**Self-changing toy SUV**

**Who it is for**
- Children from three years up, and the adults who buy for them in toy shops and supermarkets.
- A battery toy SUV that drives about by itself, turns away from whatever stops it, and changes into a robot and back. It has no remote control, so a small child can start it alone.
- It sells under our name. Contractors build it, and we may move the work, so bought-in items must be in common sizes.

**What it must do**
- Drive at 0.2 to 0.4 m/s on smooth indoor floors.
- Get free from a wall or chair leg without help.
- Change form in 6 s or less each way.
- Face the way it drives in both forms. The robot shows a head and spread arms.
- Play sounds, flash lights and throw a small picture on the floor.

**Size and mass**
- Car: at most 260 long, 130 wide and 100 mm high, over everything that sticks out.
- Robot: at least 190 mm tall.
- At most 550 g with cells.

**Power**
- 4.5 V from ordinary household cells to IEC 60086.
- About an hour of play per set.

**Rough use**
- A child will hold the wheels, and push or pull the body against its movement. Neither may break it.
- A child may lean on it with 50 N.
- Dry rooms only.

**Rules**
- EN 71-1, EN IEC 62115 and ASTM F963.
- The cells must be out of a child's reach without a tool, and a cell put in backwards must do no harm.

**Volume and cost**
- 200,000 a year.
- Shelf price about €30, which leaves about €8 at the factory gate without cells.

## Design

**1. What the brief asks in newtons and seconds**

The hard cases are a stalled drive, a body lifted by a small motor, and a child's hand. At €8 every extra motor or sensor has to earn its place. I allow two motors: one drives, one changes the form.

Both are 130-size brushed motors, taken at 0.7 N·mm and 5,200 rpm in work and 2.2 N·mm stalled. Three AA cells give 4.5 V. The toy draws about 0.8 A, so an hour takes 0.8 Ah. That is more than AAA cells give at such a current.

**2. Standing up without looking at the ceiling**

The simplest change is one hinge that tips the upper car up by 90°. It would also turn the grille 90°, so the robot would face upward.

I use a four-bar instead. The torso and the roof are its long links, each about 114 mm between pivots, and the car's nose is the coupler. The torso rises 90° while the nose tilts only about 2°, so the grille becomes a forward-facing chest. The chassis and rear body stay on the floor, and the chassis carries the cells and both motors. The hood flap is screwed to the roof, so it stands up with it and carries the head on its underside.

**3. Arms without motors of their own**

Two more motors in the nose would add 2 × 0.17 N × 0.113 m = 0.04 N·m to the lift, besides their cost. The torso already turns about 88° against the chest, and I use that turn. A steel pin 8.5 mm from the chest pivot pushes a slider back 10 mm, and the slider swings both shoulder links out by 61°. A second link on each side keeps the fender, with its door and wheel, nearly straight.

**4. Lifting, and letting a child win**

- Need: about 82 g of chest and arms at 113 mm, and 73 g of torso and roof at 57 mm, give 0.13 N·m. The masses are estimates.
- A 9.8 mm crank works a 14 mm lever on the roof's pivot, so the crank needs about 0.13 × 9.8/14 = 0.09 N·m.
- Available: 0.7 N·mm × 739 × 0.27 efficiency = 0.14 N·m, from a worm and two spur stages.
- Time: 5,200/739 = 7 rpm, so half a turn takes 4.3 s.

Car and robot are the crank's two dead centres. The weight therefore cannot drive the crank back, and small errors in where the motor stops hardly move the body. One leaf switch on a cam tells the two forms apart.

A sprung tooth clutch between lever and roof link slips at an estimated 0.35 N·m, or 0.25 to 0.55 as friction varies. It carries the weight but yields to a hand.

**5. Getting away from a wall with no sensor**

Two driven wheels with bump switches would need a second drive motor and gear train. The cost aim rules that out.

One motor turns an upright shaft through a turntable under the chassis, and a crown gear there drives one 18 mm wheel. Its partner runs free. The ratio is (46 × 24)/(8 × 8) = 17.25, which gives 301 rpm and 0.28 m/s at 0.7 N·mm. Rolling freely, with 0.4 N of drag or less, the motor's torque line gives about 0.37 to 0.42 m/s, so the drive's 80% duty must come down.

The driven tyre runs 13.9 mm beside the turntable's axis. When the toy is blocked, it pushes with 0.7 × 17.25 × 0.85/9 = 1.1 N, or about 16 N·mm about that axis, and swings the turntable until the way is free.

A sprung roller on a heart cam brings it back to straight ahead: 4 N × 9.5/17 × 3.0 mm/rad = 7 N·mm. This also sets a limit. The upright shaft's own torque adds a little to the push, so a rolling drag above about 0.4 N makes the toy turn with nothing in its way. The controller starts the drive softly over 1 s for the same reason.

The front road wheels hang 2 mm off the floor in car form, so they do not fight the steering. One rear wheel is pressed on its axle and the other runs free, so the toy can turn on the spot.

**6. Materials and processes at 200,000 a year**

- **Body:** ABS, injection moulded, mostly 1.5 mm walls with 0.7° draft on the deeper ones. Side slides form pivot holes and window rebates.
- **Gears, crank, lift rod, lever, slider and turntable:** acetal, injection moulded, which runs on itself and on steel with a little grease.
- **Road wheels:** PP, which gives enough for the ABS hub caps to snap in. The drive tyres are TPE.
- **Pins and axles:** cold-headed C10C steel, knurled where they are pressed. The pivot pins share one head, a 3 mm shank and a 2.5 mm end. On all but the roof pin, the step seats in the hole's chamfer, so pressing home sets the play.
- **Windows:** die-cut black PET film, glued into rebates. Clear moulded panes would show the gearbox.
- **Cell contacts:** stamped spring strip, plated.

**7. Bought parts**

Motors, 3 mm LEDs, a 28 mm speaker, slide and leaf switches, a 6 mm projector lens, ISO dowel pins, tapping screws and JST PH connectors are all common sizes. The controller and voice chip come programmed.

**8. Leads across moving joints**

Motor and cell leads stay in the base. Only the leads of the chest lamps and the projector cross to the torso. They lie in five bows under the shin cover's lid and pay out as the torso lies down. They are glued between posts on each side of the joint, so the bows move and this joint pulls on neither the plug nor the lamps. Four keyed plugs join the leads to one board.

**9. Cells a child cannot reach**

The door has two tongues and one captive M2.5 screw in a brass insert. Shoulders in the bay let only a cell's pip touch the plus contact. Resettable fuses guard the supply and each motor.

**10. Order of assembly**

1. Turntable, centring lever and spur gear into the chassis; then drive axle and turntable cover.
2. Contacts, speaker and board.
3. Gearbox, closed and fitted with its crank aside, onto two locating pegs.
4. Shin cover and toes.
5. Torso, pinned to the chassis; chest, pinned to the torso; then the grille.
6. Roof with clutch, flap and head, pinned to gearbox, crank and hood.
7. Arms with fists, mirrors and front wheels.
8. Rear body, bumper, rear axle and wheels.
9. Cells and door.

Service means changing cells. Most pivots are pressed and the trim is glued, which suits the price but not repair.

**11. Check against the brief**

| Target | Verdict |
|---|---|
| Car 260 × 130 × 100 mm | Met: 228 × 114 over the mirrors × 86 |
| Robot at least 190 mm | Met: 216 mm |
| At most 550 g | To be weighed: 420 g specified |
| 0.2 to 0.4 m/s | Not shown: up to 0.42 m/s until the duty is lowered, see 5 |
| Gets free by itself | To be tested: 16 N·mm against 7, or about 9 at the cam's tip |
| Changes in 6 s | Met at 4.5 V by calculation: 4.3 s; below about 3.6 V the controller must raise the lift's duty above 80% to keep to 6 s |
| Faces forward, head and arms | Met: 2° of tilt |
| Sound, lights, picture | Speaker, lamps and projector provided; the controller's program and the sounds aren't in the model yet; sharpness of the picture to be tested |
| 4.5 V, ordinary cells | Met: three AA |
| An hour of play | To be tested |
| Forced body, held wheels | Not yet met with the arms held almost open, see 12; the rest to be tested; clutch and free-turning turntable provided |
| 50 N lean | To be tested |
| Dry rooms | Met: no seals needed |
| Started by a small child | To be tried: slide switch under the chassis |
| Standards | To be tested; tool-locked door and reversed-cell guard provided |
| Common bought sizes | Met, apart from the programmed chips: standard types must be named, with a program that we can move |
| 200,000 a year | Not shown: moulding, heading and stamping suit it; cavities, cycle and assembly times to be worked out |
| €8 | Not costed; two motors, no obstacle sensor and shared pins serve it; parts and assembly must be priced before tooling |

Trade-offs I accept:
- The turntable clears the floor by only 0.8 mm, so rugs and door strips will stop the toy.
- The clutch's slip torque scatters by about two to one, so the links and pins must be worked out for 0.55 N·m.
- The legs are relief and do not walk.
- The front wheels idle in the air.
- In car form the nose overhangs the drive wheels, so the balance has to be tested. This stays open: if the car tips, weight must move back.

**12. Held arms can bend the slider's pin**

A child who holds the arms when they are almost open loads the slider's pin about four times as hard as one who holds them shut, and may bend it. Before release the slider must take the pin's push through a spring that gives, in both directions, before the pin or the slider's fork bends, and far enough never to run solid; this must be tried with the arms held. The model still lacks this spring.

design.py (build123d, millimetres) builds the pieces and their assembly, and ends with product, the parts list, where each made piece names the folder of its shop programs. Its other words: bodies: what moves as one, the first standing still; joins: how the copies of a body hold; joints: a tree, each at 0 in the pose drawn; flexible: thin and springy; stops: copies that meet at the end of a range; loops: pins that close a linkage; couples: gears, screws, belts and cables; followers: pushed along until they touch; rolls: how it runs on the floor; springs: their two ends; cables: drawn only; order: each copy with the way it comes from, and how far; show: about six seconds of the product at work; along: threaded on before the wire is fixed; yearly: how many are made in a year; spec: the ratings, loads, sizes and flows of such a product; turn: leaves its place by turning; drives: what moves each axis. Part 1 of 4:

FILE: design.py
"""Self-transforming bump-and-go SUV robot toy.

Body pieces are drawn in car coordinates: z up, the nose toward -y, the rear axle over y = 0, the left side at +x.
The torso and the roof are the long links of a four-bar that carries the nose up as the robot's chest.
"""
import math
from functools import cache

from build123d import *


# Moulding and fits
WALL = 1.5
DRAFT, PIN_DRAFT = 0.7, 0.55  # degrees, on every wall deeper than SHORT_WALL, and on posts and core pins
SHORT_WALL = 3
SEAM, SEAM_DEEP = 0.7, 0.35  # engraved panel lines
LEAD = 0.3  # the chamfer at a hole's mouth, on which a pin's shoulder seats
PIN_D, PIN_FREE = 3, 3.2  # the pivot pins' shanks, and their running holes
END_D, END_TIGHT, END_FREE = 2.5, 2.46, 2.7  # their knurled ends, with pressed and running holes
PIN_HEAD_D, PIN_HEAD_H = 4.6, 1.2
PIN_STEPS = {  # each step's diameter and its end, from the head
    "short": [(PIN_D, 3.3), (END_D, 6.2)], "hinge": [(PIN_D, 3.8), (END_D, 9)], "medium": [(PIN_D, 6.3), (END_D, 13.6)], "long": [(PIN_D, 28.3), (END_D, 31.3)],
    "roof": [(PIN_D, 3.3), (END_D, 48)], "rear axle": [(END_D, 90)], "drive axle": [(PIN_D, 15.5), (END_D, 27.9), (2, 33)]}
SCREW_D, PILOT, SCREW_FREE, BOSS_D = 2.2, 1.8, 2.5, 4.4  # tapping screws and their bosses
SCREW_SHORT, SCREW_LONG = 6, 8
PEG_D, PEG_HOLE = 2, 2.1

# Wheels
WHEEL_D, WHEEL_W, WHEEL_X, WHEELBASE = 39, 14.8, 35.6, 153
AXLE_Z = WHEEL_D / 2
FRONT_AXLE = (-WHEELBASE, AXLE_Z + 2)  # with the torso on its rests the front wheels clear the floor, so that the drive can steer
TREAD_BLOCKS, SPOKES = 40, 7
HUB_D, HUB_FLOOR, HUB_LEAD, HUB_BEAD, HUB_LIPS, HUB_LIP_W = 21, 9.9, 1.7, 0.32, 4, 6  # the caps snap in
HUB_FACE, HUB_BORE = 1.2, 7.6  # from the wheel's inner side, and the depth at which the rear axle stops

# The four-bar, as (y, z) in car form
TORSO_FOOT, CHEST_PIVOT = (-62, 32.5), (-175, 16)
ROOF_PIVOT, NECK = (-6, 72.5), (-119.5, 58.5)
RISE = 90  # the torso's swing from car to robot
LEVER_R, LEVER_ANGLE, ROD_L = 14, 281, 30  # the lever on the roof's pivot, and the lift rod

# The shoulder linkage lies on a deck that slopes with the hood; its places are (x, v) on that deck, w above it
DECK_Y, DECK_Z, DECK_SLOPE = -158, 36, 9
SHOULDER, ELBOW = (21, 3), (36, 35)
GUIDE_ROOT, GUIDE_END = (17, 21.5), (33.5, 52)  # a second link keeps each arm nearly straight
SHOULDER_LEVER_R, SHOULDER_LEVER_ANGLE = 10, 210
TORSO_CRANK_R, TORSO_CRANK_ANGLE = 8.5, 112  # the pin on the torso that works the slider
LINK_T, DECK_TOP = 3, -2.2

# The body's section: half width, height, front and rear of each level
BODY_LEVELS = [(49.3, 10, -126, 30.6), (48.6, 50, -125.4, 29.9), (47.8, 55, -125.3, 29.8), (46, 57.2, -125.2, 29.7), (42.3, 77, -115.5, 27.6), (40.7, 80.6, -112.5, 25.9), (37.8, 82.1, -105, 23.5), (34, 82.5, -99, 22)]
NOSE_CORNER, TAIL_CORNER = 3.5, 6
SILL_Z, BELT_Z, ROOF_Z, DOOR_Y, CABIN_Y = 16, 57, 82.5, -67, -23
FLOOR_Z = SILL_Z + WALL
RIM_Z = 20.5  # where the blue covers meet the black chassis
GLASS_T, GLASS_SEAT, GLASS_LIP, GLASS_PLAY = 0.5, 0.6, 1.6, 0.1
QUARTER_GLASS = [(-12.5, 0.9), (23.6, 0.9), (21.6, 16.8), (-15.5, 16.8)]  # (y, up the side)
REAR_DOOR_GLASS = [(-62.7, 3.5, 1), (-29.5, 3.5, 1), (-31.3, 18.6, 1), (-62.7, 18.6, 1)]
FRONT_DOOR_GLASS = [(-113.5, 3.5, 1), (-75.5, 3.5, 1), (-75.5, 18.6, 1), (-108, 18.6, 1)]
WINDSCREEN = [(40.6, 5.2, 1), (37.9, 20.8, 1)]  # half
REAR_GLASS = [(36, 2, 1.5), (33.5, 17, 1.5)]  # half
BAR_Y, BAR_HALF, BAR_W, BAR_SEAT, BAR_PEG_X = (-14.8, -78.8), 41, 4, 84.2, 37.6
ROOF_RIB_X = (0, 9.5, 19, 28.5)
ROOF_LENS = [(29, -10.5, 1.5), (29, 18, 6), (0, 20.5)]  # half
HANDLE_Y, HANDLE_Z, FUEL_CAP = (-28.5, -79), 50.4, (19.6, 44)
REAR_ARCH = [(-23.5, 22, 4), (-19.5, 34, 12), (-13, 40.6, 8), (10, 40.6, 10), (17.5, 36, 6), (20.5, 31.6)]
REAR_BODY_FOOT = [(-100, RIM_Z), (-88.9, RIM_Z), (-88.8, SILL_Z), (-38, SILL_Z), *REAR_ARCH, (40, REAR_ARCH[-1][1])]
REAR_BODY_TOP = [(40, 90), (-14, 90), (-19.2, 83), (-22, 78), (CABIN_Y + 0.4, 72.5), (CABIN_Y + 0.1, BELT_Z - 0.1), (-73, BELT_Z - 0.1), (-73.2, 60), (-100, 60)]
ROOF_FOOT = [(-123.3, 60.2), (-123, 60.2), (-121.5, 61.2), (-117.4, 61.2), (-114.5, BELT_Z + 0.6), (CABIN_Y - 0.7, BELT_Z + 0.6), (CABIN_Y - 0.4, 77), (-21.6, 81), (-21.4, 90)]
WING_X, WING_INNER, WING_SCREW = 45.5, 37.4, (41.2, -80)  # the side panels that the front doors cover
WING_SIDE = [(-60, 10), (-92.5, 10), (-92, 35), (-83.5, 57), (-60, 57.4)]
BUMPER_Z, BUMPER_Y, BUMPER_SCREW = (18.5, 31.4), 39, (24, 25.2)  # the screws as (x, z)
BUMPER_EDGE = [(0, 30.8), (43, 30.8), (43.2, 21.6)]  # half, in plan
TAIL_INSIDE = 28.8

# Chest
HOOD_PLAN = [(0, -18.6), (20, -18), (34.6, -15), (38.3, 21.8), (33, 25.6), (33, 36.2), (0, 36.2)]  # half, on the deck
HOOD_SIDE = [(-24, 14.6), (-14.4, 17.6), (6, 19.1), (24.3, 19.2), (42, 17.2)]
FLAP_HALF, FLAP_FRONT = 13.9, -150.2
FLAP_SIDE = [(-124, 59.7), (-137.2, 58.6), (FLAP_FRONT, 56.6)]
FLAP_SCREW, FLAP_SEAT, FLAP_TAB = (8, -110), 57.6, 2.8
FLAP_UNDERSIDE = [(FLAP_FRONT, 55.1), (-124.4, 58.4), (-123.6, FLAP_SEAT - FLAP_TAB), (-104.5, FLAP_SEAT - FLAP_TAB)]
NECK_LUG, NECK_EAR = (19.6, 23), (23.2, 25.7)
VENT_HALF, VENT_V, VENT_PEG = 16.5, (-13, 2.5), (11, -5)
POST_D, POST_BORE, BARREL_D, BARREL_TOP = 4.4, 4.6, 7.6, 16.9  # the hood's posts are the shoulder pivots
ELBOW_D, ELBOW_FOOT, ELBOW_WAIST = 8.4, -23, -10
SLIDER_HALF, SLIDER_TAIL, STUD_D, FORK_HALF, FORK_TIP, FORK_WEB, SLIDER_PIN_L = 15.5, 4, 3.6, 5, 3.3, (-7, -7.1), 30
LUG_X, HINGE_CHEEK = (10.6, 15.2), (15.7, 18.9)
GRILLE_SCREW, LAMP, LEAD_HOLE = (21.6, -23.4, -11.2), (21.6, -19, 1.6), (18.5, -11.6)  # on the deck
BUMPER_BOW, GRILLE_BOW, GUARD_BOW = (-185.4, 170), (-184, 150), (-189, 155)  # front at the middle, radius in plan
GRILLE_EDGE = [(-173.6, 5), (-173.6, 35), (-176.4, 36.4), (-176.4, 55)]
STRIP_HALF, STRIP_Z = 30.6, (28.2, 36.8)
GUARD_HALF, GUARD_T, GUARD_PEGS = 43.2, 1.9, [(19.75, 45.6), (31.3, 41)]
GUARD_WEBS = [(19.75, 37.9, 49.8), (31.3, 37.9, 49.8), (38.6, 37.9, 39.5), (38.6, 46.3, 47.9), (7.5, 37.9, 39.5), (7.5, 46.3, 47.9)]  # (x, from z, to z): they take the bumps to the grille

# Arms
PLATE_X, STUB_X = 33.6, 30.6  # inner faces of the wheel well and of the stub axle's boss
FRONT_ARCH = [(-119.5, 8), (-129.5, 31), (-134.5, 39.5), (-141.5, 42.8), (-163, 42.2), (-171, 38), (-174, 30), (-175, 8)]
WELL_FLOOR = [(-131.2, 8), (-133.3, 27), (-139.5, 37.2), (-146.5, 41.8), (-161, 41.8), (-169, 36.4), (-173, 28.6), (-174, 8)]
ARM_SIDE = [(-67.6, 15.6), (-67.6, 57.2), (-124.2, 57.2), (-124.6, 63), (-176.2, 63), (-176.2, 37.2), (-185, 37.2), (-185, 29), (-172.3, 29), (-172.3, 15.2, 5)]
FIST_SCREW, FIST_SEAT, FIST_PEG = (-151, 30.5), 30.2, (-163.5, 31.5)
MIRROR_X, MIRROR_PEG = 49.4, (-110.5, 52.5)
PROP_V, PROP_TOP, PROP_GAP = (-4, 9), 13.2, 0.3  # in car form the hood bears on these ribs of the fenders, and not on the links
PROJECTOR_AT, BARREL_FOOT_D, BARREL_TIP_D = (-42.6, -108.5, 18), 8.2, 6.4  # behind the right front wheel
FILM_Z, FILM_D, FILM_T = 13.25, 4.4, 0.2  # from the robot's raised arm the lens throws the film 14 times enlarged

# Torso, standing, as half outlines (x, z)
TRUNK_BACK, TRUNK_FRONT = -56, -77.5
TRUNK_AT_BACK = [(25, 140.6), (25, 131), (23, 129), (23, 124.5), (27, 123.5), (27, 101), (31.8, 87), (35.7, 83), (35.7, 77), (8.4, 77), (8, 79.8)]
TRUNK_AT_FRONT = [(21.5, 139.8), (21, 131.6), (19, 129.5), (19, 123), (23, 118), (23.5, 100), (24.5, 86), (30, 82.6), (31, 78.2), (9, 78.2), (8.6, 80.4)]
TRUNK_EDGE = [(-56, 15), (-56, 85), (-63, 101), (-63, 122), (-66, 125), (-66, 141)]  # (y, z)
LEG_GAP = [(7, 85), (6.2, 101)]
CHEEK_X, HORN_BACK = (32.5, 35.7), -71.4
TRIM_PEG_Z, LEAD_POSTS = (112, 119), (-17.3, 115)
BELT_PLAN = [(0, -79.9), (15, -79.9), (23.6, -78.6, 3), (26.3, -74.6, 3), (26.4, -69), (25, -69), (22.7, TRUNK_FRONT), (0, TRUNK_FRONT)]
RING_X, RING_Z, RING_D = (0, 6.4), 127.4, 6.6

# Head, upright about the neck's axis
HEAD_FRONT = [(11, 0.6), (12.9, 4.6), (11.4, 6.8), (11.3, 21.9, 5)]  # half, as (x, z)
HEAD_SIDE = [(6, -3), (-17.4, -2), (-19.6, 5.6), (-19.9, 11), (-21, 13), (-19, 20.9, 6), (6, 23)]
HEAD_PLAN = [(0, -21.4), (7.6, -18.6, 3), (11.2, -15, 3), (14.6, 6)]  # half
HEAD_STEP = -4.1  # its back is cut away below, for the flap's tab
POD_AT, POD_D, POD_FRONT = (7.6, 16.9), 10.8, -19
VISOR = [(0, 5.6), (8.2, 7.8), (9.4, 10), (9.2, 11.3), (3, 9.8), (0, 8.6)]  # half
VISOR_PEG = (4.6, 8.5)

# Shins, as (y, z)
SHIN_HALF, SHIN_SCREW, INSERT_X, INSERT_W = 30.4, (24.5, -91), 18, 12.6
RAMP = [(-96.4, 30.6), (-79, 62)]
SHIN_VALLEY = [(-98.6, 10), (-98, 29.6), (-94.6, 31.4), (-93, 35.6), (-87, 40.5), (-86.4, 46), (-81.5, 48), (-78.6, 61.5), (-76.5, 66.5), (-64, 70.3), (-50, 67.6)]
SHIN_BUTTRESS = [(-97.5, 10), (-97, 29), (-89, 39), (-78, 60), (-74.5, 62), (-72.5, 68.5, 2), (-60, 71), (-50, 66)]
KNEE = [(-78.7, 75.8, 6), (-63, 76), (-50.5, 66.8)]
SHIN_FOOT = [(-68, RIM_Z), (-67.4, 41.1), (-23.6, 41.1)]
BULKHEAD_Y, BULKHEAD = (-25.3, -23.2), [(38.2, 42.8), (37.8, 76.8, 2)]  # half, as (x, z)
LID_Z, LID_HALF, LID_FRONT = 41.1, 32.8, -50.6
LID = [(14.3, -9.6), (14.4, -21.6), (15.8, -23), (16.2, -23), (16.2, LID_FRONT), (LID_HALF, LID_FRONT), (LID_HALF, -3.4), (23, -3.4), (23, -9.6)]  # it covers the cell contacts
NOSE_Y, TOE_SOLE, TOE_SPLAY = -107.5, 8, 3

# Chassis and what it carries
SKIRT_Y, SKIRT_R, SKIRT_Z, DRIVE_BOX_HALF, DRIVE_BOX_Z = -85, 21.2, 1.2, 22.3, 7.6
TURNTABLE_Y, WELL_R, WELL_TOP, NECK_BEARING = -69, 20, 23, (20.8, 29)
FOOT_LUG, SIDE_WALL_X = (26.8, 32.2), (33, 35.1)
SIDE_WALL = [(-55.5, FLOOR_Z), (-55.1, 54), (-51.5, 54), (-44, 42.6), (10, 42.6), (28.2, 31), (28.4, FLOOR_Z)]  # its front edge stops the torso 2.5 degrees past upright
TORSO_REST_Y, TORSO_REST_Z = (-89.6, -87.8), 21.7  # the torso's cheeks lie on it in car form
CELL_Y, CELL_Z, CELL_PITCH, CELL_D, CELL_L = -25.2, 23.3, 14.55, 14.3, 50.3  # three IEC LR6 (AA) cells
BAY_HALF, BAY_WIDE, BAY_TOP, PLUS_SHOULDER = 27.7, 44.1, 30.7, 24  # only a cell's pip reaches past the shoulders
DOOR_SCREW, DOOR_T, DOOR_HALF, DOOR_EDGE, TONGUE_Y, TONGUE_W, TONGUE_L = (32.4, -26.4), 1.8, 29.2, (-47.2, -2), (-32.6, -9.6), 8.6, 3.1
DOOR_SCREW_D, DOOR_SCREW_L, INSERT_D, INSERT_L, RETAINER_D, RETAINER_T = 2.5, 8, 3.5, 4, 5, 0.5  # M2.5, captive, in a brass insert
CONTACT_X, CONTACT_T, CONTACT_W, CONTACT_FLANGE, CONTACT_TAG = 30.4, 0.3, 5, 2.2, 3
CONTACT_R, CONTACT_BENDS, CONTACT_PRELOAD, CONTACT_TIP = 1.2, (84, 31), -5, 3
SPEAKER_AT, SPEAKER_SEAT, SWITCH_AT = (-3, 15.8), 18.2, (19.5, 12.5)
LEAD_CLIP = (-25.5, -5)
SLACK_AT, SLACK_R, SLACK_SWING, SLACK_BOWS = (-27.5, -17), 3.5, 1, 5  # the bows that the lamps' leads pay out as the torso lies down
BOARD_HALF, BOARD_Y, BOARD_Z, BOARD_T = 31.5, (0.5, 22.5), 25.5, 1.2
BOARD_SCREWS = [(-27.5, 4.5), (27.5, 18.5)]
SOCKETS = {"cells": (28, 5, 2), "gearbox": (-18, 13, 8), "lamps": (-23.6, 15, 4), "speaker": (-28.8, 17, 2)}  # x, y and the pins along y
PLUG_PITCH, PLUG_H = 2, 8  # JST PH

# Gears
FINE, COARSE, SHIFT, BACKLASH, PRESSURE_ANGLE = 0.5, 0.6, 0.4, 0.09, 20  # two modules, the pinions' profile shift, play
SHAFT_D, SHAFT_L, SHAFT_SEAT, SHAFT_TIGHT, SHAFT_FREE = 2, 20, 1.97, 1.94, 2.15  # and its holes: in the case, in pressed and in running gears

# Drive, 17.25 : 1 to wheels of 18 mm
DRIVE_WHEEL_D, DRIVE_WHEEL_W, DRIVE_WHEEL_X, TYRE_BORE, TYRE_RIBS = 18, 5, 11.4, 14, 36
TYRE_LIP = 0.7  # the rim's outer flange, from the tyre's bore: the tyre is stretched over it into its groove
DRIVE_Z = DRIVE_WHEEL_D / 2
PINION_Z, SPUR_Z, CROWN_Z = 8, 46, 24
PINION_L, MOTOR_PINION_L, UPRIGHT_FOOT, UPRIGHT_L, SPUR_AT, SPUR_HUB, SPUR_W, DRIVE_MOTOR_Z = 4.5, 7, 13.9, 23, 29.2, 1.2, 2.8, 35.5
CROWN_R, CROWN_TEETH_AT = (5.9, 6.9), (1.85, 2.75)  # its tips and roots, from the pinion's axis
CARRIER_R, CARRIER_HALF, CARRIER_TOP, CARRIER_FOOT, CARRIER_NECK, CARRIER_SCREW = 19.2, (11, 9.2), 20.5, 0.8, 6.1, 13.4
CARRIER_PEGS = [(7, 11), (-5.6, -11)]

# A sprung roller on a heart cam turns the carrier back to straight ahead with 7 N mm; at an obstacle the driven tyre gives 15 to 25
HEART_R, HEART_TOP, HEART_WALL = (10, 19.5), 22.7, 1.3  # the radii are those of the roller's path
ROLLER_D, ROLLER_FOOT, ROLLER_TOP, ROLLER_PIN_L = 7, 21.1, 22.9, 6
CENTRING_PIVOT, CENTRING_TAIL, HOOK_PEG_D = (-17, -85), (-14.5, -94.5), 2.4
CENTRING_WIRE, CENTRING_OUTER, CENTRING_COILS, CENTRING_FREE, CENTRING_FITTED = 0.4, 3.8, 27, 17.5, 33.8  # its lengths are taken inside the hooks

# Lift, 739 : 1 to the crank, greased
WORM_D, WORM_L, WORM_WHEEL_Z, IDLER_Z, OUTPUT_Z, SMALL_Z = 5, 10, 34, 44, 40, 9
LIFT_MOTOR, WORM_REACH = (-16.5, 45.6), 9.5
CASE_IN, CASE_OUT, CASE_EAR_T = 12.6, 14, 1.6
CASE = [(-83.4, 28.4), (-49.4, 28.4), (-49.4, 33.7), (2, 33.7), (6, 32.6), (27.6, 32.6, 7), (27.6, 56), (21.5, 68), (11, 74.2), (-2, 77, 3), (-10, 77, 3), (-20, 58), (-42, 58), (-43, 65.4), (-67.6, 65.4), (-67.8, 41.5), (-83.4, 36)]
CASE_EARS = {(-86.4, 32): 0, (-31, 61): 270, (-17.2, 70.2): 332, (18.5, 73.2): 239}  # and the way to the wall
CASE_DOWEL, CASE_PEG_Y, CASE_PEG_D = {(-74.6, 42.2): 289}, (-39, -8), 3
CASE_FEET, CASE_FOOT_X = [(-76, 30.5), (-14, LID_Z - WALL)], 17.8
ROOF_LAMP, LEAD_WINDOW = (16.2, 12.6, 67.5), (-46.4, -43.2, 33, 40.8)
KEY_D, KEY_FLATS, KEY_PLAY, KEY_HUB_D, KEY_FLOOR = 5.4, 4.4, 0.05, 8.2, 1.2  # both shafts end in two flats
CAM_R, CAM_X, JOURNAL_D = (4.2, 7.2), (-11.7, -8.7), 4
OUTPUT_X, OUTPUT_HUB_D, CRANK_HUB, CRANK_SEAT = (-3, 1.4), 10.4, 7, 14.2
CRANK_X, ROD_X, GOOSENECK_X = (14.4, 17.4), (17.7, 20.4), (22.8, 26.4)
GOOSENECK_R, CROSSBAR_Y, CROSSBAR_Z, CROSSBAR_T, CROSSBAR_SCREWS = (19.4, 25.4), (-35.4, -26.6), 76.5, 3.5, (18, 33)

# The clutch between lever and roof link slips at 0.35 N m (0.25 to 0.55 with the friction); the weight asks 0.13
CLUTCH_R, CLUTCH_TEETH, CLUTCH_X, CLUTCH_TOOTH, CLUTCH_RAMP, CLUTCH_T = (5.2, 6.8), 10, 26.7, 0.8, 30, 2.9
EYE_R, LEVER_CORE_D, SPLINE_R, SPLINE_W, SPLINE_SHOULDER = 7.2, 5.5, 4.5, 2.2, 5.8
SPRING_WIRE, SPRING_OUTER, SPRING_COILS, SPRING_FREE, SPRING_FITTED = 1, 7.8, 3, 11, 7.6
WASHER_D, WASHER_BORE, WASHER_T = 9, 3.2, 0.8  # ISO 7093 M3

# Bought units
MOTOR_D, MOTOR_FLATS, MOTOR_L, MOTOR_BOSS, MOTOR_SHAFT_L, MOTOR_TAB = 20.1, 15.1, 25, 6.1, 9, 6.6  # size 130
MOTOR_BELL, MOTOR_PLAY = 10, 0.3  # the largest rear boss that makers give it, and the scatter of its length
SPEAKER_D, SPEAKER_RIM, SPEAKER_H = 28, 2, 5
SWITCH_L, SWITCH_W, SWITCH_H, SWITCH_TRAVEL, SWITCH_PITCH, SWITCH_HOLE = 12.7, 6.9, 8, 4, 4.7, 1.6
LEAF_BASE, LEAF_HOLES, LEAF_L, LEAF_W, LEAF_T, LEAF_NOSE, LEAF_STEM = (5.6, 6, 4.8), (-1.4, -4.2), 16.5, 3, 0.2, 1.2, 2.4
LEAF_PITCH, LEAF_CONTACT, LEAF_SET, LEAF_TRAVEL = 2, 12, 6, 13  # its contacts meet after LEAF_SET degrees, and follow to LEAF_TRAVEL
LENS_D, LENS_RIM, LENS_BULGE = 6, 1.5, 1
LED_D, LED_L, LED_HOLE = 3, 5.16, 3.1


# Plane geometry
def polar(origin, radius, angle):
    return origin[0] + radius * math.cos(math.radians(angle)), origin[1] + radius * math.sin(math.radians(angle))


def bearing(a, b):
    return math.degrees(math.atan2(b[1] - a[1], b[0] - a[0])) % 360


def socket_pin(name, pin):
    x, y, ways = SOCKETS[name]
    return x, y + PLUG_PITCH * (pin - (ways + 1) / 2)


def turned(point, centre, angle):
    return polar(centre, math.dist(point, centre), bearing(centre, point) + angle)


def meet(a, from_a, b, from_b, side):
    """The point at those distances from a and b, left (1) or right (-1) of the line from a to b."""
    span = math.dist(a, b)
    return polar(a, from_a, bearing(a, b) + side * math.degrees(math.acos((from_a**2 + span**2 - from_b**2) / (2 * from_a * span))))


def swing(a, b, a2, b2):
    return (bearing(a2, b2) - bearing(a, b) + 180) % 360 - 180


def on_deck(point):
    v, w = turned(point, (DECK_Y, DECK_Z), -DECK_SLOPE)
    return v - DECK_Y, w - DECK_Z


def off_deck(v, w):
    return turned((v + DECK_Y, w + DECK_Z), (DECK_Y, DECK_Z), DECK_SLOPE)


def linkage(rise):
    """Where the four-bar and the left shoulder stand when the torso has risen by that angle."""
    pivot = turned(CHEST_PIVOT, TORSO_FOOT, -rise)
    neck = meet(pivot, math.dist(CHEST_PIVOT, NECK), ROOF_PIVOT, math.dist(ROOF_PIVOT, NECK), 1)
    pitch = swing(CHEST_PIVOT, NECK, pivot, neck)
    slide = on_deck(polar(CHEST_PIVOT, TORSO_CRANK_R, TORSO_CRANK_ANGLE - rise - pitch))[0] - FORK_V
    spread = 180 - math.degrees(math.asin((STUD_V + slide - SHOULDER[1]) / SHOULDER_LEVER_R)) - SHOULDER_LEVER_ANGLE
    elbow = turned(ELBOW, SHOULDER, spread)
    guide = meet(GUIDE_ROOT, GUIDE_L, elbow, math.dist(ELBOW, GUIDE_END), 1)
    return dict(pivot=pivot, neck=neck, pitch=pitch, roof=swing(ROOF_PIVOT, NECK, ROOF_PIVOT, neck), slide=slide, spread=spread, elbow=elbow, guide=guide, yaw=swing(ELBOW, GUIDE_END, elbow, guide))


DECK = Plane((0, DECK_Y, DECK_Z)).rotated((DECK_SLOPE, 0, 0))
TORSO_CRANK = polar(CHEST_PIVOT, TORSO_CRANK_R, TORSO_CRANK_ANGLE)
FORK_V = on_deck(TORSO_CRANK)[0]
STUD = polar(SHOULDER, SHOULDER_LEVER_R, SHOULDER_LEVER_ANGLE)
STUD_V = STUD[1]
GUIDE_L = math.dist(GUIDE_ROOT, GUIDE_END)
ROBOT = linkage(RISE)
LEVER_CAR = polar(ROOF_PIVOT, LEVER_R, LEVER_ANGLE)
LEVER_UP = turned(LEVER_CAR, ROOF_PIVOT, ROBOT["roof"])
CRANK_R = math.dist(LEVER_CAR, LEVER_UP) / 2  # car and robot are the crank's two dead centres
CRANK_ANGLE = bearing(LEVER_CAR, LEVER_UP)
CRANK_AT = polar(LEVER_UP, -(ROD_L + CRANK_R), CRANK_ANGLE)
CRANK_PIN = polar(CRANK_AT, CRANK_R, CRANK_ANGLE)
WORM_WHEEL_AT = (LIFT_MOTOR[0] + WORM_REACH, LIFT_MOTOR[1] + (WORM_D + FINE * WORM_WHEEL_Z) / 2)
IDLER_AT = meet(WORM_WHEEL_AT, FINE * (SMALL_Z + IDLER_Z) / 2, CRANK_AT, COARSE * (SMALL_Z + OUTPUT_Z) / 2, 1)
DRIVE_MOTOR_Y = TURNTABLE_Y + FINE * (PINION_Z + SPUR_Z) / 2
LEAF_ROOT = (CRANK_AT[0] - LEAF_L, CRANK_AT[1] - CAM_R[0] - LEAF_NOSE - LEAF_STEM + 0.2)
LEAF_TIP = turned((CRANK_AT[0], LEAF_ROOT[1] + LEAF_STEM), LEAF_ROOT, -LEAF_SET)
CAM_FLANK = math.degrees(math.acos((CAM_R[0] + LEAF_NOSE) / math.dist(CRANK_AT, LEAF_TIP)))  # at each dead centre the leaf is halfway up a flank
SHANK = {kind: steps[0][1] for kind, steps in PIN_STEPS.items()}
CLUTCH_FACE = CLUTCH_X + CLUTCH_TOOTH
CLUTCH_SEAT = CLUTCH_FACE + CLUTCH_T + SPRING_FITTED
ROLLER_AT = (0, TURNTABLE_Y - HEART_R[0])
ROLLER_OUT = meet(CENTRING_PIVOT, math.dist(CENTRING_PIVOT, ROLLER_AT), (0, TURNTABLE_Y), HEART_R[1], -1)
CENTRING_Z = WELL_TOP + WALL + 0.15
HOOK_POST = (CENTRING_TAIL[0] + CENTRING_FITTED - HOOK_PEG_D, CENTRING_TAIL[1])
CELL_ROWS = [CELL_Y + k * CELL_PITCH for k in (-1, 0, 1)]
BRIDGE_ROWS = [-CELL_PITCH / 2, CELL_PITCH / 2]
BRIDGES = [(1, CELL_Y - CELL_PITCH / 2), (-1, CELL_Y + CELL_PITCH / 2)]  # the side and the y of each contact
TERMINALS = [(1, CELL_ROWS[2]), (-1, CELL_ROWS[0])]  # plus, minus
PLUS_SIDES = (1, -1, 1)


# Sketches: an outline is a list of corners (u, v), or (u, v, radius) where it is rounded
def whole(half):
    """Both sides of an outline that is symmetric about u = 0."""
    return [*half, *((-p[0], *p[1:]) for p in half[::-1] if p[0])]


def corners(points):
    """Each corner, anticlockwise, with its radius and the ways in and out."""
    if sum(a[0] * b[1] - a[1] * b[0] for a, b in zip(points, [*points[1:], points[0]])) < 0:
        points = points[::-1]
    spots = [Vector(p[0], p[1]) for p in points]
    return [(p, (*points[k], 0)[2], (p - spots[k - 1]).normalized(), (spots[(k + 1) % len(spots)] - p).normalized()) for k, p in enumerate(spots)]


def inset(points, by):
    """The outline moved inward."""
    moved = []
    for p, radius, come, go in corners(points):
        spot = p + Vector(0, 0, 1).cross(come + go) * (by / (1 + come.dot(go)))
        moved.append((spot.X, spot.Y, radius and max(radius - math.copysign(1, come.cross(go).Z) * by, 0.5)))
    return moved


def poly(points):
    arcs = []
    for p, radius, come, go in corners(points):
        reach = radius * math.tan(math.radians(come.get_angle(go)) / 2)
        arcs.append((p - come * reach, come, p + go * reach))
    edges = []
    for (start, way, end), (following, _, _) in zip(arcs, arcs[1:] + arcs[:1]):
        if (end - start).length > 1e-6:
            edges.append(Edge.make_tangent_arc(start, way, end))
        if (following - end).length > 1e-6:
            edges.append(Edge.make_line(end, following))
    return Face(Wire(edges))


def box(u0, u1, v0, v1, radius=0):
    return [(u0, v0, radius), (u1, v0, radius), (u1, v1, radius), (u0, v1, radius)]


def rect(u0, u1, v0, v1, radius=0):
    return poly(box(u0, u1, v0, v1, radius))


def disc(centre, diameter):
    return Face(Wire.make_circle(diameter / 2, Plane((*centre[:2], 0))))


def bar(a, b, width):
    """A strip from a to b with round ends."""
    way, half = bearing(a, b), width / 2
    return poly([(*polar(polar(end, half, way + out), half, way + out + across), half) for end, out in ((b, 0), (a, 180)) for across in (-90, 90)])


def beside(line, by):
    """An open line moved to its left; its corners keep their radii."""
    ways = [bearing(a, b) for a, b in zip(line, line[1:])]
    bends = [(a, (b - a + 180) % 360 - 180) for a, b in zip(ways[:1] + ways, ways + ways[-1:])]
    return [(*polar(p, by / math.cos(math.radians(bend / 2)), way + bend / 2 + 90), *p[2:]) for p, (way, bend) in zip(line, bends)]


def band(line, width):
    """A strip of that width to the left of an open line."""
    return poly([*line, *beside(line, width)[::-1]])


def key(along, play=0):
    """A shaft's flatted end, that far from its root."""
    more = play - 2 * along * math.tan(math.radians(PIN_DRAFT))
    return flatted(KEY_D + more, KEY_FLATS + more)


def flatted(diameter, flats):
    """A circle with two flats, across v."""
    return (disc((0, 0), diameter) & rect(-diameter, diameter, -flats / 2, flats / 2)).face()


# Features: a sketch lies across "x" (y, z), "y" (x, z), "z" (x, y) or on a plane, and runs from start to end
def sketch_plane(across, at):
    return Plane.XZ.offset(-at) if across == "y" else {"x": Plane.YZ, "z": Plane.XY}[across].offset(at) if isinstance(across, str) else across.offset(at)


def prisms(across, start, end, *sketches, taper=None):
    """The sketches extruded; they narrow toward the end by the draft."""
    base = sketch_plane(across, start)
    run = sketch_plane(across, end).origin - base.origin
    taper = DRAFT * (run.length > SHORT_WALL + 1e-6) if taper is None else taper
    solids = [Solid.extrude(base * sketch, run) for sketch in sketches]
    walls = lambda solid: [f for f in solid.faces() if abs(f.normal_at().dot(base.z_dir)) < 0.5]
    return [s.draft(walls(s), Plane(base.origin, z_dir=run), taper) for s in solids] if taper else solids


def pad(across, start, end, *sketches, taper=None, mode=Mode.ADD):
    add(prisms(across, start, end, *sketches, taper=taper), mode=mode)


def pocket(across, start, end, *sketches, taper=None):
    add(prisms(across, start, end, *sketches, taper=taper), mode=Mode.SUBTRACT)


def cushion(across, start, end, sketch, radius, taper=None):
    """A pad whose far edge is rounded."""
    solid, far = prisms(across, start, end, sketch, taper=taper)[0], sketch_plane(across, end)
    return solid.fillet(radius, [edge for edge in solid.edges() if abs(far.to_local_coords(edge @ 0.5).Z) < 1e-4])


def bore(across, start, end, *sketches):
    pocket(across, start, end, *sketches, taper=0)


def lead_in(across, mouth, far, diameter, *centres):
    """The chamfers of holes that run from mouth toward far."""
    step = math.copysign(LEAD, far - mouth)
    pocket(across, mouth - step, mouth + step, *(disc(centre, diameter + 4 * LEAD) for centre in centres), taper=45)


def hole(across, mouth, far, diameter, *centres):
    """Holes for pins and shafts, each with its lead-in."""
    bore(across, mouth, far, *(disc(centre, diameter) for centre in centres))
    lead_in(across, mouth, far, diameter, *centres)


def pilot(mouth, floor, *places):
    """Upright holes for tapping screws."""
    pocket("z", mouth, floor, *(disc(place, PILOT + 0.05) for place in places), taper=PIN_DRAFT)


def through(across, sketch):
    return prisms(across, -250, 250, sketch, taper=0)[0]


def trim(across, sketch):
    """Keeps what lies within the sketch."""
    add(through(across, sketch), mode=Mode.INTERSECT)


def common(first, *others):
    for other in others:
        first = Compound((first & other).solids())
    return first


def blend(across, *levels):
    """A ruled loft through (place, sketch) levels."""
    return Solid.make_loft([(sketch_plane(across, at) * sketch).outer_wire() for at, sketch in levels], ruled=True)


def around(count, solid, start=0, mode=Mode.ADD):
    """A polar pattern about z."""
    add([solid.rotate(Axis.Z, start + 360 * k / count) for k in range(count)], mode=mode)


def turn(profile, mode=Mode.ADD):
    """Revolves an outline (radius, z) about z."""
    revolve(Plane.XZ * poly(profile), Axis.Z, mode=mode)


def both_sides():
    """Keeps the left half and mirrors it."""
    split(bisect_by=Plane.YZ)
    mirror(about=Plane.YZ)


def sloped(a, b):
    """The plane through the line from a to b (y, z), with x across it and its normal to the line's left."""
    return Plane((0, *a[:2]), x_dir=(1, 0, 0), z_dir=(0, *polar((0, 0), 1, bearing(a, b) + 90)))


def right_hand(left):
    with BuildPart() as right:
        add(left.mirror(Plane.YZ))
    return right.part


# The car's body
SIDE_GLASS = Plane((BODY_LEVELS[3][0], 0, BODY_LEVELS[3][1]), x_dir=(0, 1, 0), z_dir=(BODY_LEVELS[4][1] - BODY_LEVELS[3][1], 0, BODY_LEVELS[3][0] - BODY_LEVELS[4][0]))
FRONT_GLASS = sloped(*((level[2], level[1]) for level in BODY_LEVELS[3:5]))
TAIL_SLOPE = sloped(*((level[3], level[1]) for level in BODY_LEVELS[3:5]))
BACK_GLASS = Plane(TAIL_SLOPE.origin, x_dir=(-1, 0, 0), z_dir=-TAIL_SLOPE.z_dir)


@cache
def body_skin(depth):
    """The car from the windscreen back, that far under its surface."""
    section = inset(whole([level[:2] for level in BODY_LEVELS]), depth)
    levels = []
    for k, ((half, z, _), (_, _, front, rear)) in enumerate(zip(section, BODY_LEVELS)):
        front, rear = front + depth * (1.12 if k < 6 else 0.5), rear - depth * (1 if k < 6 else 0.5)
        levels.append((z if k else 0, poly(whole([(half, front, NOSE_CORNER - depth), (half, rear, TAIL_CORNER - depth)]))))
    return blend("z", *levels)


@cache
def rear_skin(depth):
    with BuildPart() as skin:
        add(body_skin(depth))
        add(prisms("z", 5, 90, rect(-60, 60, DOOR_Y - 0.1 + depth, 50)), mode=Mode.INTERSECT)
        wing = prisms("z", 4, 60, poly(inset(whole([(0, -97), (WING_X + 0.1, -90.5), (WING_X + 0.1, -55)]), depth)))[0]
        add(common(wing, through("x", poly(inset([(y, z if z > 10 else 0) for y, z in WING_SIDE], depth)))))
    return skin.part


def window_openings(plane, *outlines):
    return prisms(plane, 0, -2, *(poly(inset([p[:2] for p in o], GLASS_LIP)) for o in outlines), taper=11)


def glazing(plane, *outlines):
    """Windows, each with a rebate for its pane."""
    pocket(plane, 0.6, -GLASS_SEAT, *(poly(inset(o, -0.3)) for o in outlines), taper=11)
    add(window_openings(plane, *outlines), mode=Mode.SUBTRACT)


def door_handle(y):
    pad("x", 47.6, 49.1, rect(y - 6, y + 6, HANDLE_Z - 3, HANDLE_Z + 3, 1.4), taper=15)
    pocket("x", 49.3, 48.4, rect(y - 3.6, y + 3.6, HANDLE_Z - 2.1, HANDLE_Z + 2.1, 0.8))
    pad("x", 48.2, 50.4, rect(y - 5, y + 5, HANDLE_Z - 1, HANDLE_Z + 1, 0.5), taper=6)


def engrave(skin, *sketches, across="x", start=40, end=55):
    """Panel lines that follow the skin."""
    add([groove - skin for groove in prisms(across, start, end, *sketches, taper=0)], mode=Mode.SUBTRACT)


def roof_rack(y, rail):
    """The post under a roof bar's end, on its rail."""
    pad("z", ROOF_Z - 0.9, ROOF_Z + 0.7, rect(33.2, 36.8, *rail, 1), taper=12)
    add(blend("z", (80.4, rect(34, 40.4, y - 5.2, y + 7)), (BAR_SEAT, rect(35.2, 40, y - 2.6, y + 2.6))) - body_skin(0.5))
    bore("z", BAR_SEAT, BAR_SEAT - 2.4, disc((BAR_PEG_X, y), PEG_HOLE))


def cheek_room():
    """The gap between the side panels, in which the torso swings."""
    return prisms("z", 62, 5, rect(-WING_INNER - 1.1, WING_INNER + 1.1, -110, -40), taper=1.2)[0]


def make_rear_body():
    with BuildPart() as body:
        add(rear_skin(0))
        add(rear_skin(WALL), mode=Mode.SUBTRACT)
        split(bisect_by=Plane.YZ)
        add(through("x", poly([*REAR_BODY_FOOT, *REAR_BODY_TOP])) + prisms("z", 22, 35, rect(-1, 31, 25, 40), taper=0)[0], mode=Mode.INTERSECT)  # the tail runs down behind the bumper
        add(cheek_room(), mode=Mode.SUBTRACT)
        engrave(body_skin(SEAM_DEEP), band([(-30, 22.5), (-24.5, 36), (-17.3, 53), (-17.2, 57.5), (-20, 76)], SEAM), rect(-16, 25, 53, 53 + SEAM))
        pad("x", 47.9, 50.3, band([(-38, SILL_Z), *REAR_ARCH], 3.4), taper=10)  # wheel arch
        door_handle(HANDLE_Y[0])
        pad("x", 48.2, 49.9, rect(-62.5, -28.5, 32.4, 36.2, 1.3), taper=28)  # rubbing strip
        pad("x", 48.3, 49.8, *(band([(-64.6, z), (-42, z, 8), (-29.5 + (z - 21) / 3, z + 5.4)], 2) for z in (18.6, 22.8)), taper=22)
        pad("x", 47.8, 49.3, rect(15, 24.6, 49, 51.8, 0.8), taper=12)  # side marker
        engrave(rear_skin(0.55), poly([(-84.5, 39.4), (-69.5, 39.4), (-69.5, 53.5), (-81, 53.5)]), *(rect(-85.5, -69.5, z, z + high) for z, high in ((33.6, 4.2), (27, 5), (18, 7.4))))
        glazing(SIDE_GLASS, QUARTER_GLASS)
        glazing(BACK_GLASS, whole(REAR_GLASS))
        pad("y", 29.2, 30.8, rect(33, 38.5, 36, 51, 1), rect(-11, 11, 38, 46, 1.5), taper=20)  # tail lamps and plate
        roof_rack(BAR_Y[0], (-12, 20))
        pad("z", 81.4, 84, rect(33, 37.4, 16, 22.6, 1), taper=14)  # lifting eye
        add(prisms("z", 80.2, 83.4, rect(-10.5, 10.5, 22.2, 26, 1), taper=10)[0] - body_skin(0.5))  # high brake lamp
        bore("z", 84, ROOF_Z - GLASS_SEAT, poly(inset(whole(ROOF_LENS), -0.4)))
        bore("z", 84, 79, poly(inset(whole(ROOF_LENS), GLASS_LIP)))
        add(common(prisms("z", 76, LID_Z, rect(41.3, 52, CABIN_Y + 0.7, CABIN_Y + 2.4), taper=PIN_DRAFT)[0], body_skin(WALL - 0.3)))  # it shuts the gap beside the bulkhead
        x, y = WING_SCREW
        pad("z", BELT_Z - 1, FLOOR_Z, poly([(x - 2.5, y - 2.5, 2.4), (x + 3.2, y - 2.5), (x + 3.2, y + 2.5), (x - 2.5, y + 2.5, 2.4)]), taper=PIN_DRAFT)
        pilot(FLOOR_Z, FLOOR_Z + 9, WING_SCREW)
        bore("y", 25, 35, disc(BUMPER_SCREW, SCREW_FREE))
        both_sides()
        y, z = FUEL_CAP
        pad("x", 48, 49.5, disc(FUEL_CAP, 8.4), taper=15)
        pad("x", 49, 50, disc(FUEL_CAP, 5.4), taper=15)
        pad("x", 49.8, 50.5, rect(y - 1.6, y + 2, z - 0.6, z + 0.6, 0.4), taper=10)
    return body.part


def pane(outline):
    with BuildPart() as glass:
        pad("z", 0, GLASS_T, poly(inset(outline, GLASS_PLAY)))
    return glass.part


def make_quarter_window():
    return pane(QUARTER_GLASS)


def make_rear_door_window():
    return pane(REAR_DOOR_GLASS)


def make_front_door_window():
    return pane(FRONT_DOOR_GLASS)


def make_windscreen():
    return pane(whole(WINDSCREEN))


def make_rear_window():
    return pane(whole(REAR_GLASS))


def make_roof_lens():
    with BuildPart() as lens:
        pad("z", 0, 1.1, poly(whole(ROOF_LENS)))
        pad("z", 1.1, 1.7, *(rect(x - 1.8, x + 1.8, -8.5, 15, 1.5) for x in (-19, -9.5, 0, 9.5, 19)), taper=25)
    return lens.part


def make_roof_bar():
    with BuildPart() as roof_bar:
        pad("z", 0, 2, rect(-BAR_HALF, BAR_HALF, -BAR_W / 2, BAR_W / 2, 1), taper=3)
        fillet(roof_bar.faces().sort_by(Axis.Z)[-1].edges(), 0.6)
        pad("z", 0, -2.1, *(disc((side * BAR_PEG_X, 0), PEG_D) for side in (1, -1)))
    return roof_bar.part


@cache
def bumper_skin(depth):
    side = [(10, BUMPER_Z[0] - 0.4), (30, BUMPER_Z[0]), (BUMPER_Y, 23), (BUMPER_Y, BUMPER_Z[1] - 0.4), (10, BUMPER_Z[1] + 0.1)]
    plan = whole([(49.6, 5), (48.4, 36.6, 2), (30, BUMPER_Y - 0.1)])
    return common(through("x", poly(inset(side, depth))), through("z", poly(inset(plan, depth))))


def make_rear_bumper():
    with BuildPart() as bumper:
        add(bumper_skin(0))
        add(bumper_skin(WALL), mode=Mode.SUBTRACT)
        trim("z", poly([*BUMPER_EDGE, (55, BUMPER_EDGE[-1][1]), (55, 45), (0, 45)]))
        pad("y", BUMPER_Y - 1.2, TAIL_INSIDE + WALL + 0.1, disc(BUMPER_SCREW, 7.2))  # sunk screws
        pocket("y", BUMPER_Y + 1, TAIL_INSIDE + WALL + 1.5, disc(BUMPER_SCREW, 4.9))
        bore("y", 25, 35, disc(BUMPER_SCREW, SCREW_FREE))
        both_sides()
    return bumper.part


def make_roof():
    """The middle roof with its side windows and windscreen; it is the four-bar's rear link."""
    with BuildPart() as roof:
        add(body_skin(0))
        add(body_skin(WALL), mode=Mode.SUBTRACT)
        trim("x", poly([*ROOF_FOOT, (-123.3, 90)]))
        split(bisect_by=Plane.YZ)
        engrave(body_skin(SEAM_DEEP), band([(DOOR_Y - 0.6, 78.2), (DOOR_Y - 0.6, 55)], SEAM), band([(-108, 78), (CABIN_Y - 2.5, 78)], SEAM), start=38)
        pad(SIDE_GLASS, -0.3, 0.45, *(poly(inset(o, -1.9)) for o in (REAR_DOOR_GLASS, FRONT_DOOR_GLASS)), taper=40)  # window frames
        glazing(SIDE_GLASS, REAR_DOOR_GLASS, FRONT_DOOR_GLASS)
        pocket(FRONT_GLASS, 0.1, -GLASS_SEAT, poly(inset(whole(WINDSCREEN), -0.4)), taper=27)
        pocket("y", -122.5, -112, rect(-NECK_EAR[0] + 0.8, NECK_EAR[0] - 0.8, 63.8, 74.8), poly([(NECK_EAR[1] + 0.8, 63.8), (38.8, 63.8), (37.6, 74.8), (NECK_EAR[1] + 0.8, 74.8)]), taper=11)
        pad("z", ROOF_Z - 0.4, ROOF_Z + 0.8, *(rect(x - 2.2, x + 2.2, -73.5, -26, 1.8) for x in ROOF_RIB_X), taper=25)
        pocket("z", ROOF_Z - WALL - 0.3, ROOF_Z - WALL + 0.5, *(rect(x - 1.3, x + 1.3, -72.5, -36, 1.1) for x in ROOF_RIB_X), taper=20)
        roof_rack(BAR_Y[1], (-104, -24.5))
        pad("z", 81, BAR_SEAT + 2, rect(35.4, 39.6, BAR_Y[1] - 5, BAR_Y[1] - BAR_W / 2 - 0.1, 0.6), taper=4)  # the bar's lug
        pad("z", 81.6, 83.5, poly(whole([(0, -106.5), (28.5, -104.5, 3), (28.5, -92, 3), (0, -86.5)])), taper=30)  # sun roof
        pad("z", 83.2, 84, poly(whole([(0, -104.4), (26, -102.6, 2), (26, -95.5, 2), (0, -96)])), taper=20)
        pad("z", 80.2, 82.3, *(rect(x - 2.4, x + 2.4, -112.2, -108.8, 1.5) for x in (0, 13, 34)), taper=14)  # marker lamps
        pad("z", ROOF_Z - 1, ROOF_Z - 2.6, disc((0, -46), 5), taper=20)
        ear = prisms("z", 81, 55, rect(NECK_EAR[0] - 0.25, NECK_EAR[1] + 0.25, -124, -106), taper=0.6)[0]
        add(common(ear, body_skin(0.9), through("x", poly([(-122.6, 62), (-122.4, 55.5, 2.8), (-116.4, 55.5, 2.8), (-107, 82), (-124, 82)]))))
        bore("x", 22, 27, disc(NECK, PIN_FREE))
        x, y = FLAP_SCREW
        pad("z", 80.4, FLAP_SEAT, disc(FLAP_SCREW, BOSS_D + 0.45), taper=PIN_DRAFT)
        add(common(prisms("z", 81.6, FLAP_SEAT, rect(x - 0.85, x + 0.85, -122.2, y + 5.4), taper=PIN_DRAFT)[0], body_skin(1.1)))  # the flap's seat
        pilot(FLAP_SEAT, FLAP_SEAT + 9, FLAP_SCREW)
        front, rear = CROSSBAR_Y
        screws = [(x, (front + rear) / 2) for x in CROSSBAR_SCREWS]
        ribs = prisms("z", ROOF_Z - 1, CROSSBAR_Z, rect(-5, 45, front, front + 1.3), rect(-5, 45, rear - 1.3, rear), *(rect(x - 0.65, x + 0.65, front + 0.6, rear - 0.6) for x, _ in screws))
        add([common(rib, body_skin(1.1)) for rib in ribs])  # the crossbar's seat
        pad("z", ROOF_Z - 1, CROSSBAR_Z, *(disc(screw, BOSS_D + 0.2) for screw in screws))
        bore("z", CROSSBAR_Z, ROOF_Z - 1, *(disc(screw, PILOT) for screw in screws))
        both_sides()
    return roof.part


def gooseneck_top():
    """The roof link's upper edge, from the crossbar over the eye."""
    inner = [polar(ROOF_PIVOT, GOOSENECK_R[0], angle) for angle in (200, 220)]
    y, z = ROOF_PIVOT
    return [(CROSSBAR_Y[1], CROSSBAR_Z), *((*p, 12) for p in inner), (y - EYE_R - 0.4, 54.4, 1.5), (y - EYE_R, z + EYE_R, EYE_R - 0.1), (y + EYE_R, z + EYE_R, EYE_R - 0.1), (y + EYE_R + 0.1, z - 1)]


def clutch_teeth(foot, top, start):
    """A ring of teeth about z."""
    half = lambda radius: math.pi * radius / CLUTCH_TEETH / 2 - 0.04
    run = CLUTCH_TOOTH / math.tan(math.radians(CLUTCH_RAMP))
    tooth = blend("x", *((r, poly(whole([(half(r) + run / 2, foot), (half(r) - run / 2, top)]))) for r in CLUTCH_R))
    return [tooth.rotate(Axis.Z, start + 360 * k / CLUTCH_TEETH) for k in range(CLUTCH_TEETH)]

def make_roof_link():
    """Its right eye holds the roof pin; its left eye rides on the lever and is one half of the clutch."""
    outer = [(*polar(ROOF_PIVOT, GOOSENECK_R[1], angle), 12) for angle in (240, 218, 196)]
    inside, outside = GOOSENECK_X
    (y, z), top = ROOF_PIVOT, gooseneck_top()
    with BuildPart() as link:
        add(through("x", poly([*top, (y - 1.5, z - GOOSENECK_R[1] - 0.8, 6), *outer, (y - GOOSENECK_R[1] + 0.1, CROSSBAR_Z)])))
        trim("y", poly([(inside - 0.16, 81), (inside + 0.18, 46), (outside - 0.18, 46), (outside + 0.16, 81)]))
        floor = through("x", disc(ROOF_PIVOT, 2 * GOOSENECK_R[1] - 3))
        add([flute - floor for flute in prisms("z", 45, 68, *(rect(inside + 0.9, outside - 0.9, y + u, y + u + long) for u, long in ((-22.4, 2), (-19.4, 3.6), (-14.8, 4.6))), taper=PIN_DRAFT)], mode=Mode.SUBTRACT)  # flutes along its edge
        crossbar = prisms("z", CROSSBAR_Z, CROSSBAR_Z - CROSSBAR_T, rect(-5, 38, CROSSBAR_Y[0], y, 1))[0]
        add(common(crossbar, through("x", poly([top[0], top[1][:2], (-40, top[1][1]), (-40, CROSSBAR_Z)]))))
        bore("z", 70, 80, *(disc((x, sum(CROSSBAR_Y) / 2), SCREW_FREE) for x in CROSSBAR_SCREWS))
        hole("x", outside + 0.08, 15, PIN_D - 0.04, ROOF_PIVOT)
        both_sides()
        pad("x", outside - 0.5, CLUTCH_X, disc(ROOF_PIVOT, 2 * EYE_R - 0.3))
        add([Plane.YZ * Pos(*ROOF_PIVOT) * tooth for tooth in clutch_teeth(CLUTCH_X, CLUTCH_FACE, 0)])
        bore("x", 15, 30, disc(ROOF_PIVOT, 2 * SPLINE_R + 0.3))
    return link.part


def wheel_hollow():
    """The wheel's open inner side, as (radius, z)."""
    r, hub = WHEEL_D / 2, HUB_D / 2
    return [(2.7, HUB_FACE), (2.85, HUB_FLOOR - WALL), (hub + 1.4, HUB_FLOOR - WALL), (hub + 1.5, WHEEL_W - 1.8), (r - 2.7, WHEEL_W - 2.1), (r - 2.4, 0)]


def lip_window():
    """The mould's core reaches through it to the underside of a lip"""
    wall = HUB_D / 2 + HUB_BEAD + 0.05
    return common(prisms("z", HUB_FLOOR - WALL - 0.1, HUB_FLOOR + HUB_LEAD + 0.08, rect(wall - 1.7, wall + 1, -HUB_LIP_W / 2 - 0.1, HUB_LIP_W / 2 + 0.1), taper=2)[0], through("z", disc((0, 0), 2 * wall)))


def road_wheel(bore_d, deep):
    r, w, wall = WHEEL_D / 2, WHEEL_W, HUB_D / 2 + HUB_BEAD + 0.05
    catch = HUB_FLOOR + HUB_LEAD + 0.08
    with BuildPart() as wheel:
        turn([(r - 1, 0), (r - 0.4, 1.2), (r - 0.25, w / 2 - 0.45), (r, w / 2 - 0.3), (r, w / 2 + 0.3), (r - 0.25, w / 2 + 0.45), (r - 0.4, w - 2.2), (r - 1.7, w - 0.4), (r - 3, w - 0.5), (r - 3.3, w), (wall + 1.15, w), (wall + 0.75, w - 0.5), (wall + 0.25, w - 0.5), (wall, w - 1.9),
              (wall, HUB_FLOOR), (0, HUB_FLOOR), (0, HUB_FACE), *wheel_hollow()])
        lip = Solid.revolve(Plane.XZ * poly([(HUB_D / 2, catch), (wall + 0.1, catch), (wall + 0.1, w - 1.7), (HUB_D / 2, catch + 0.5)]), 360, Axis.Z)
        around(HUB_LIPS, common(lip, through("z", rect(0, r, -HUB_LIP_W / 2, HUB_LIP_W / 2))), 180 / HUB_LIPS)
        around(HUB_LIPS, lip_window(), 180 / HUB_LIPS, Mode.SUBTRACT)
        rib = prisms("z", w - 1.4, 2, rect(2.4, r - 2.2, -0.6, 0.6))[0] - prisms("z", HUB_FLOOR - 0.5, w, disc((0, 0), HUB_D + 1.5), taper=0)[0]
        around(HUB_LIPS, rib)
        for start, end, lead in ((w + 0.1, w / 2 + 0.5, 0), (-0.1, w / 2 - 0.5, 0.5)):  # two staggered rows of tread
            groove = blend("z", (start, poly([(r - 1.6, 0), (r + 0.4, -1.2), (r + 0.4, 1.2)])), (end, poly([(r - 0.65, 0), (r + 0.4, -0.65), (r + 0.4, 0.65)])))
            around(TREAD_BLOCKS, groove, lead * 360 / TREAD_BLOCKS, Mode.SUBTRACT)
        hole("z", HUB_FACE, HUB_FACE + deep, bore_d, (0, 0))
    return wheel.part


def make_wheel():
    return road_wheel(END_TIGHT, HUB_BORE)


def make_free_wheel():
    """It runs on the rear axle, so that the toy can turn on the spot"""
    return road_wheel(END_FREE, WHEEL_W)


def make_hub_cap():
    r, high = HUB_D / 2 - 0.02, WHEEL_W - HUB_FLOOR
    with BuildPart() as cap:
        turn([(0, 2.9), (2.6, 2.9), (2.9, 0), (r - 0.5, 0), (r + HUB_BEAD + 0.02, HUB_LEAD - 0.55), (r + HUB_BEAD + 0.02, HUB_LEAD), (r, HUB_LEAD + 0.08), (r, high - 0.4), (r - 1.1, high - 0.4), (r - 1.9, 1.2), (4.5, 1.2), (4.2, high - 0.6), (3.6, high - 0.2), (0, high - 0.1)])
        spoke = prisms("z", 1, high - 1, rect(3.9, r - 0.9, -1, 1), taper=6)[0]
        around(SPOKES, spoke)
        pocket("z", high, high - 0.5, bar((-2, 0), (2, 0), 1.4))
        bore("z", 0, high, rect(r - 0.25, r + 1, -5, 5))  # a flat for the gate
    return cap.part


# Shins and toes
def shin_block(profile, x0, x1, depth, chamfer=0):
    plan = [(x0, -100), (x1 - chamfer - 0.8, -100), (x1, -98.5 + 2 * chamfer), (x1, -49.8), (x0, -49.8)] if chamfer else box(x0, x1, -100, -49.8)
    side = poly(inset([(profile[0][0] - 0.2, 0), *profile[1:], (-45, profile[-1][1] - 2), (-45, 0)], depth))
    return common(prisms("z", 5, 80, poly(inset(plan, depth)))[0], through("x", side))


@cache
def shin_skin(depth):
    with BuildPart() as skin:
        add(shin_block(SHIN_VALLEY, -20, 20, depth))
        add(shin_block([(-98.8, 10), (-98.4, RAMP[0][1]), *RAMP, *KNEE], 10.2, 25.4, depth))
        add(shin_block(SHIN_BUTTRESS, 13, SHIN_HALF + 0.2, depth, chamfer=4.6))
        add(common(prisms("z", 5, 80, rect(-17.6 + depth, 17.6 - depth, -62, -10))[0], through("y", poly(inset(whole([(19, 0), (19, 62), (14.4, 67.4)]), depth)))))  # over the gearbox
        both_sides()
    return skin.part


def insert_window():
    """It takes the insert's tongues"""
    return prisms("z", 62, 36, rect(INSERT_X - 4.1, INSERT_X + 4.1, -89.2, -83.6), taper=0.6)[0]


def make_shin_cover():
    with BuildPart() as cover:
        add(shin_skin(0))
        add(shin_skin(WALL), mode=Mode.SUBTRACT)
        split(bisect_by=Plane.YZ)
        trim("x", poly([(-110, RIM_Z), *SHIN_FOOT, (SHIN_FOOT[-1][0] - 0.6, 80), (-110, 80)]))
        pad("z", RIM_Z, RIM_Z + WALL, poly(whole([(0, NOSE_Y), (8, NOSE_Y + 0.8, 4), (8.6, -97.4)])))
        add([groove - shin_skin(0.6) for groove in prisms("z", 80, 63.5, *(rect(x - 0.65, x + 0.65, -84, -66) for x in (14.2, 18, 21.8)), taper=0.6)], mode=Mode.SUBTRACT)  # knee ribs
        pad("z", RIM_Z + 1, 28.6, rect(4.3, 6.7, -99.5, -97.6, 0.8), taper=2)  # studs and vents down the middle
        pad("z", RIM_Z + 1, 25.6, rect(0.9, 3.3, -99.9, -97.6, 0.8), taper=2)
        studs = [*prisms("z", 35.4, 39.4, rect(-1.2, 1.2, -92.8, -88), rect(3.6, 6, -92.8, -88), taper=8), *prisms("z", 38, 44.6, rect(-5.1, 5.1, -89.7, -85.5, 0.9), taper=5), *prisms("z", 46.6, 57, rect(-2.2, 2.2, -82.8, -78.6, 0.9), taper=3)]
        add([stud - shin_skin(0.6) for stud in studs])
        pad("z", LID_Z, LID_Z + WALL, poly(LID))
        bore("z", LID_Z, LID_Z + WALL, disc((CASE_FOOT_X, CASE_FEET[1][0]), SCREW_FREE))
        outline = whole([(LID_HALF, LID_Z), (LID_HALF, BULKHEAD[0][1]), *BULKHEAD])
        add(common(prisms("z", LID_Z, 82, rect(-45, 45, *BULKHEAD_Y), taper=PIN_DRAFT)[0], through("y", poly(outline))) - shin_skin(WALL))  # it shuts the lift's crank and lever in
        gusset = [(BULKHEAD_Y[1] - 0.8, LID_Z + 0.5), (BULKHEAD_Y[1] + 9, LID_Z + 0.5), (BULKHEAD_Y[1] + 1, BULKHEAD[1][1] - 1), (BULKHEAD_Y[1] - 0.8, BULKHEAD[1][1] - 1)]
        add(common(prisms("z", LID_Z, 82, rect(LID_HALF - 3.4, LID_HALF - 1.5, -30, -10), taper=PIN_DRAFT)[0], through("x", poly(gusset))))
        pocket("z", 81, 52, rect(GOOSENECK_X[0] - 0.7, GOOSENECK_X[1] + 0.7, -30, -20), taper=PIN_DRAFT)
        add([common(rib, shin_skin(-0.7)) - shin_skin(0.5) for rib in prisms("z", LID_Z + 0.5, 70, *(rect(-5, 20, y - 2.3, y + 2.3) for y in (-42, -33)))])  # hoops over the gearbox
        add(insert_window(), mode=Mode.SUBTRACT)
        add(common(prisms("z", 46, FLOOR_Z, disc(SHIN_SCREW, BOSS_D + 0.6), taper=0.6)[0], shin_skin(0.5)))
        add(common(prisms("z", 46, RIM_Z + 0.2, bar(SHIN_SCREW, polar(SHIN_SCREW, 5, -28), 3.4))[0], shin_skin(0.5)))  # ties the boss to the wall
        pilot(FLOOR_Z, FLOOR_Z + 9, SHIN_SCREW)
        both_sides()
    return cover.part
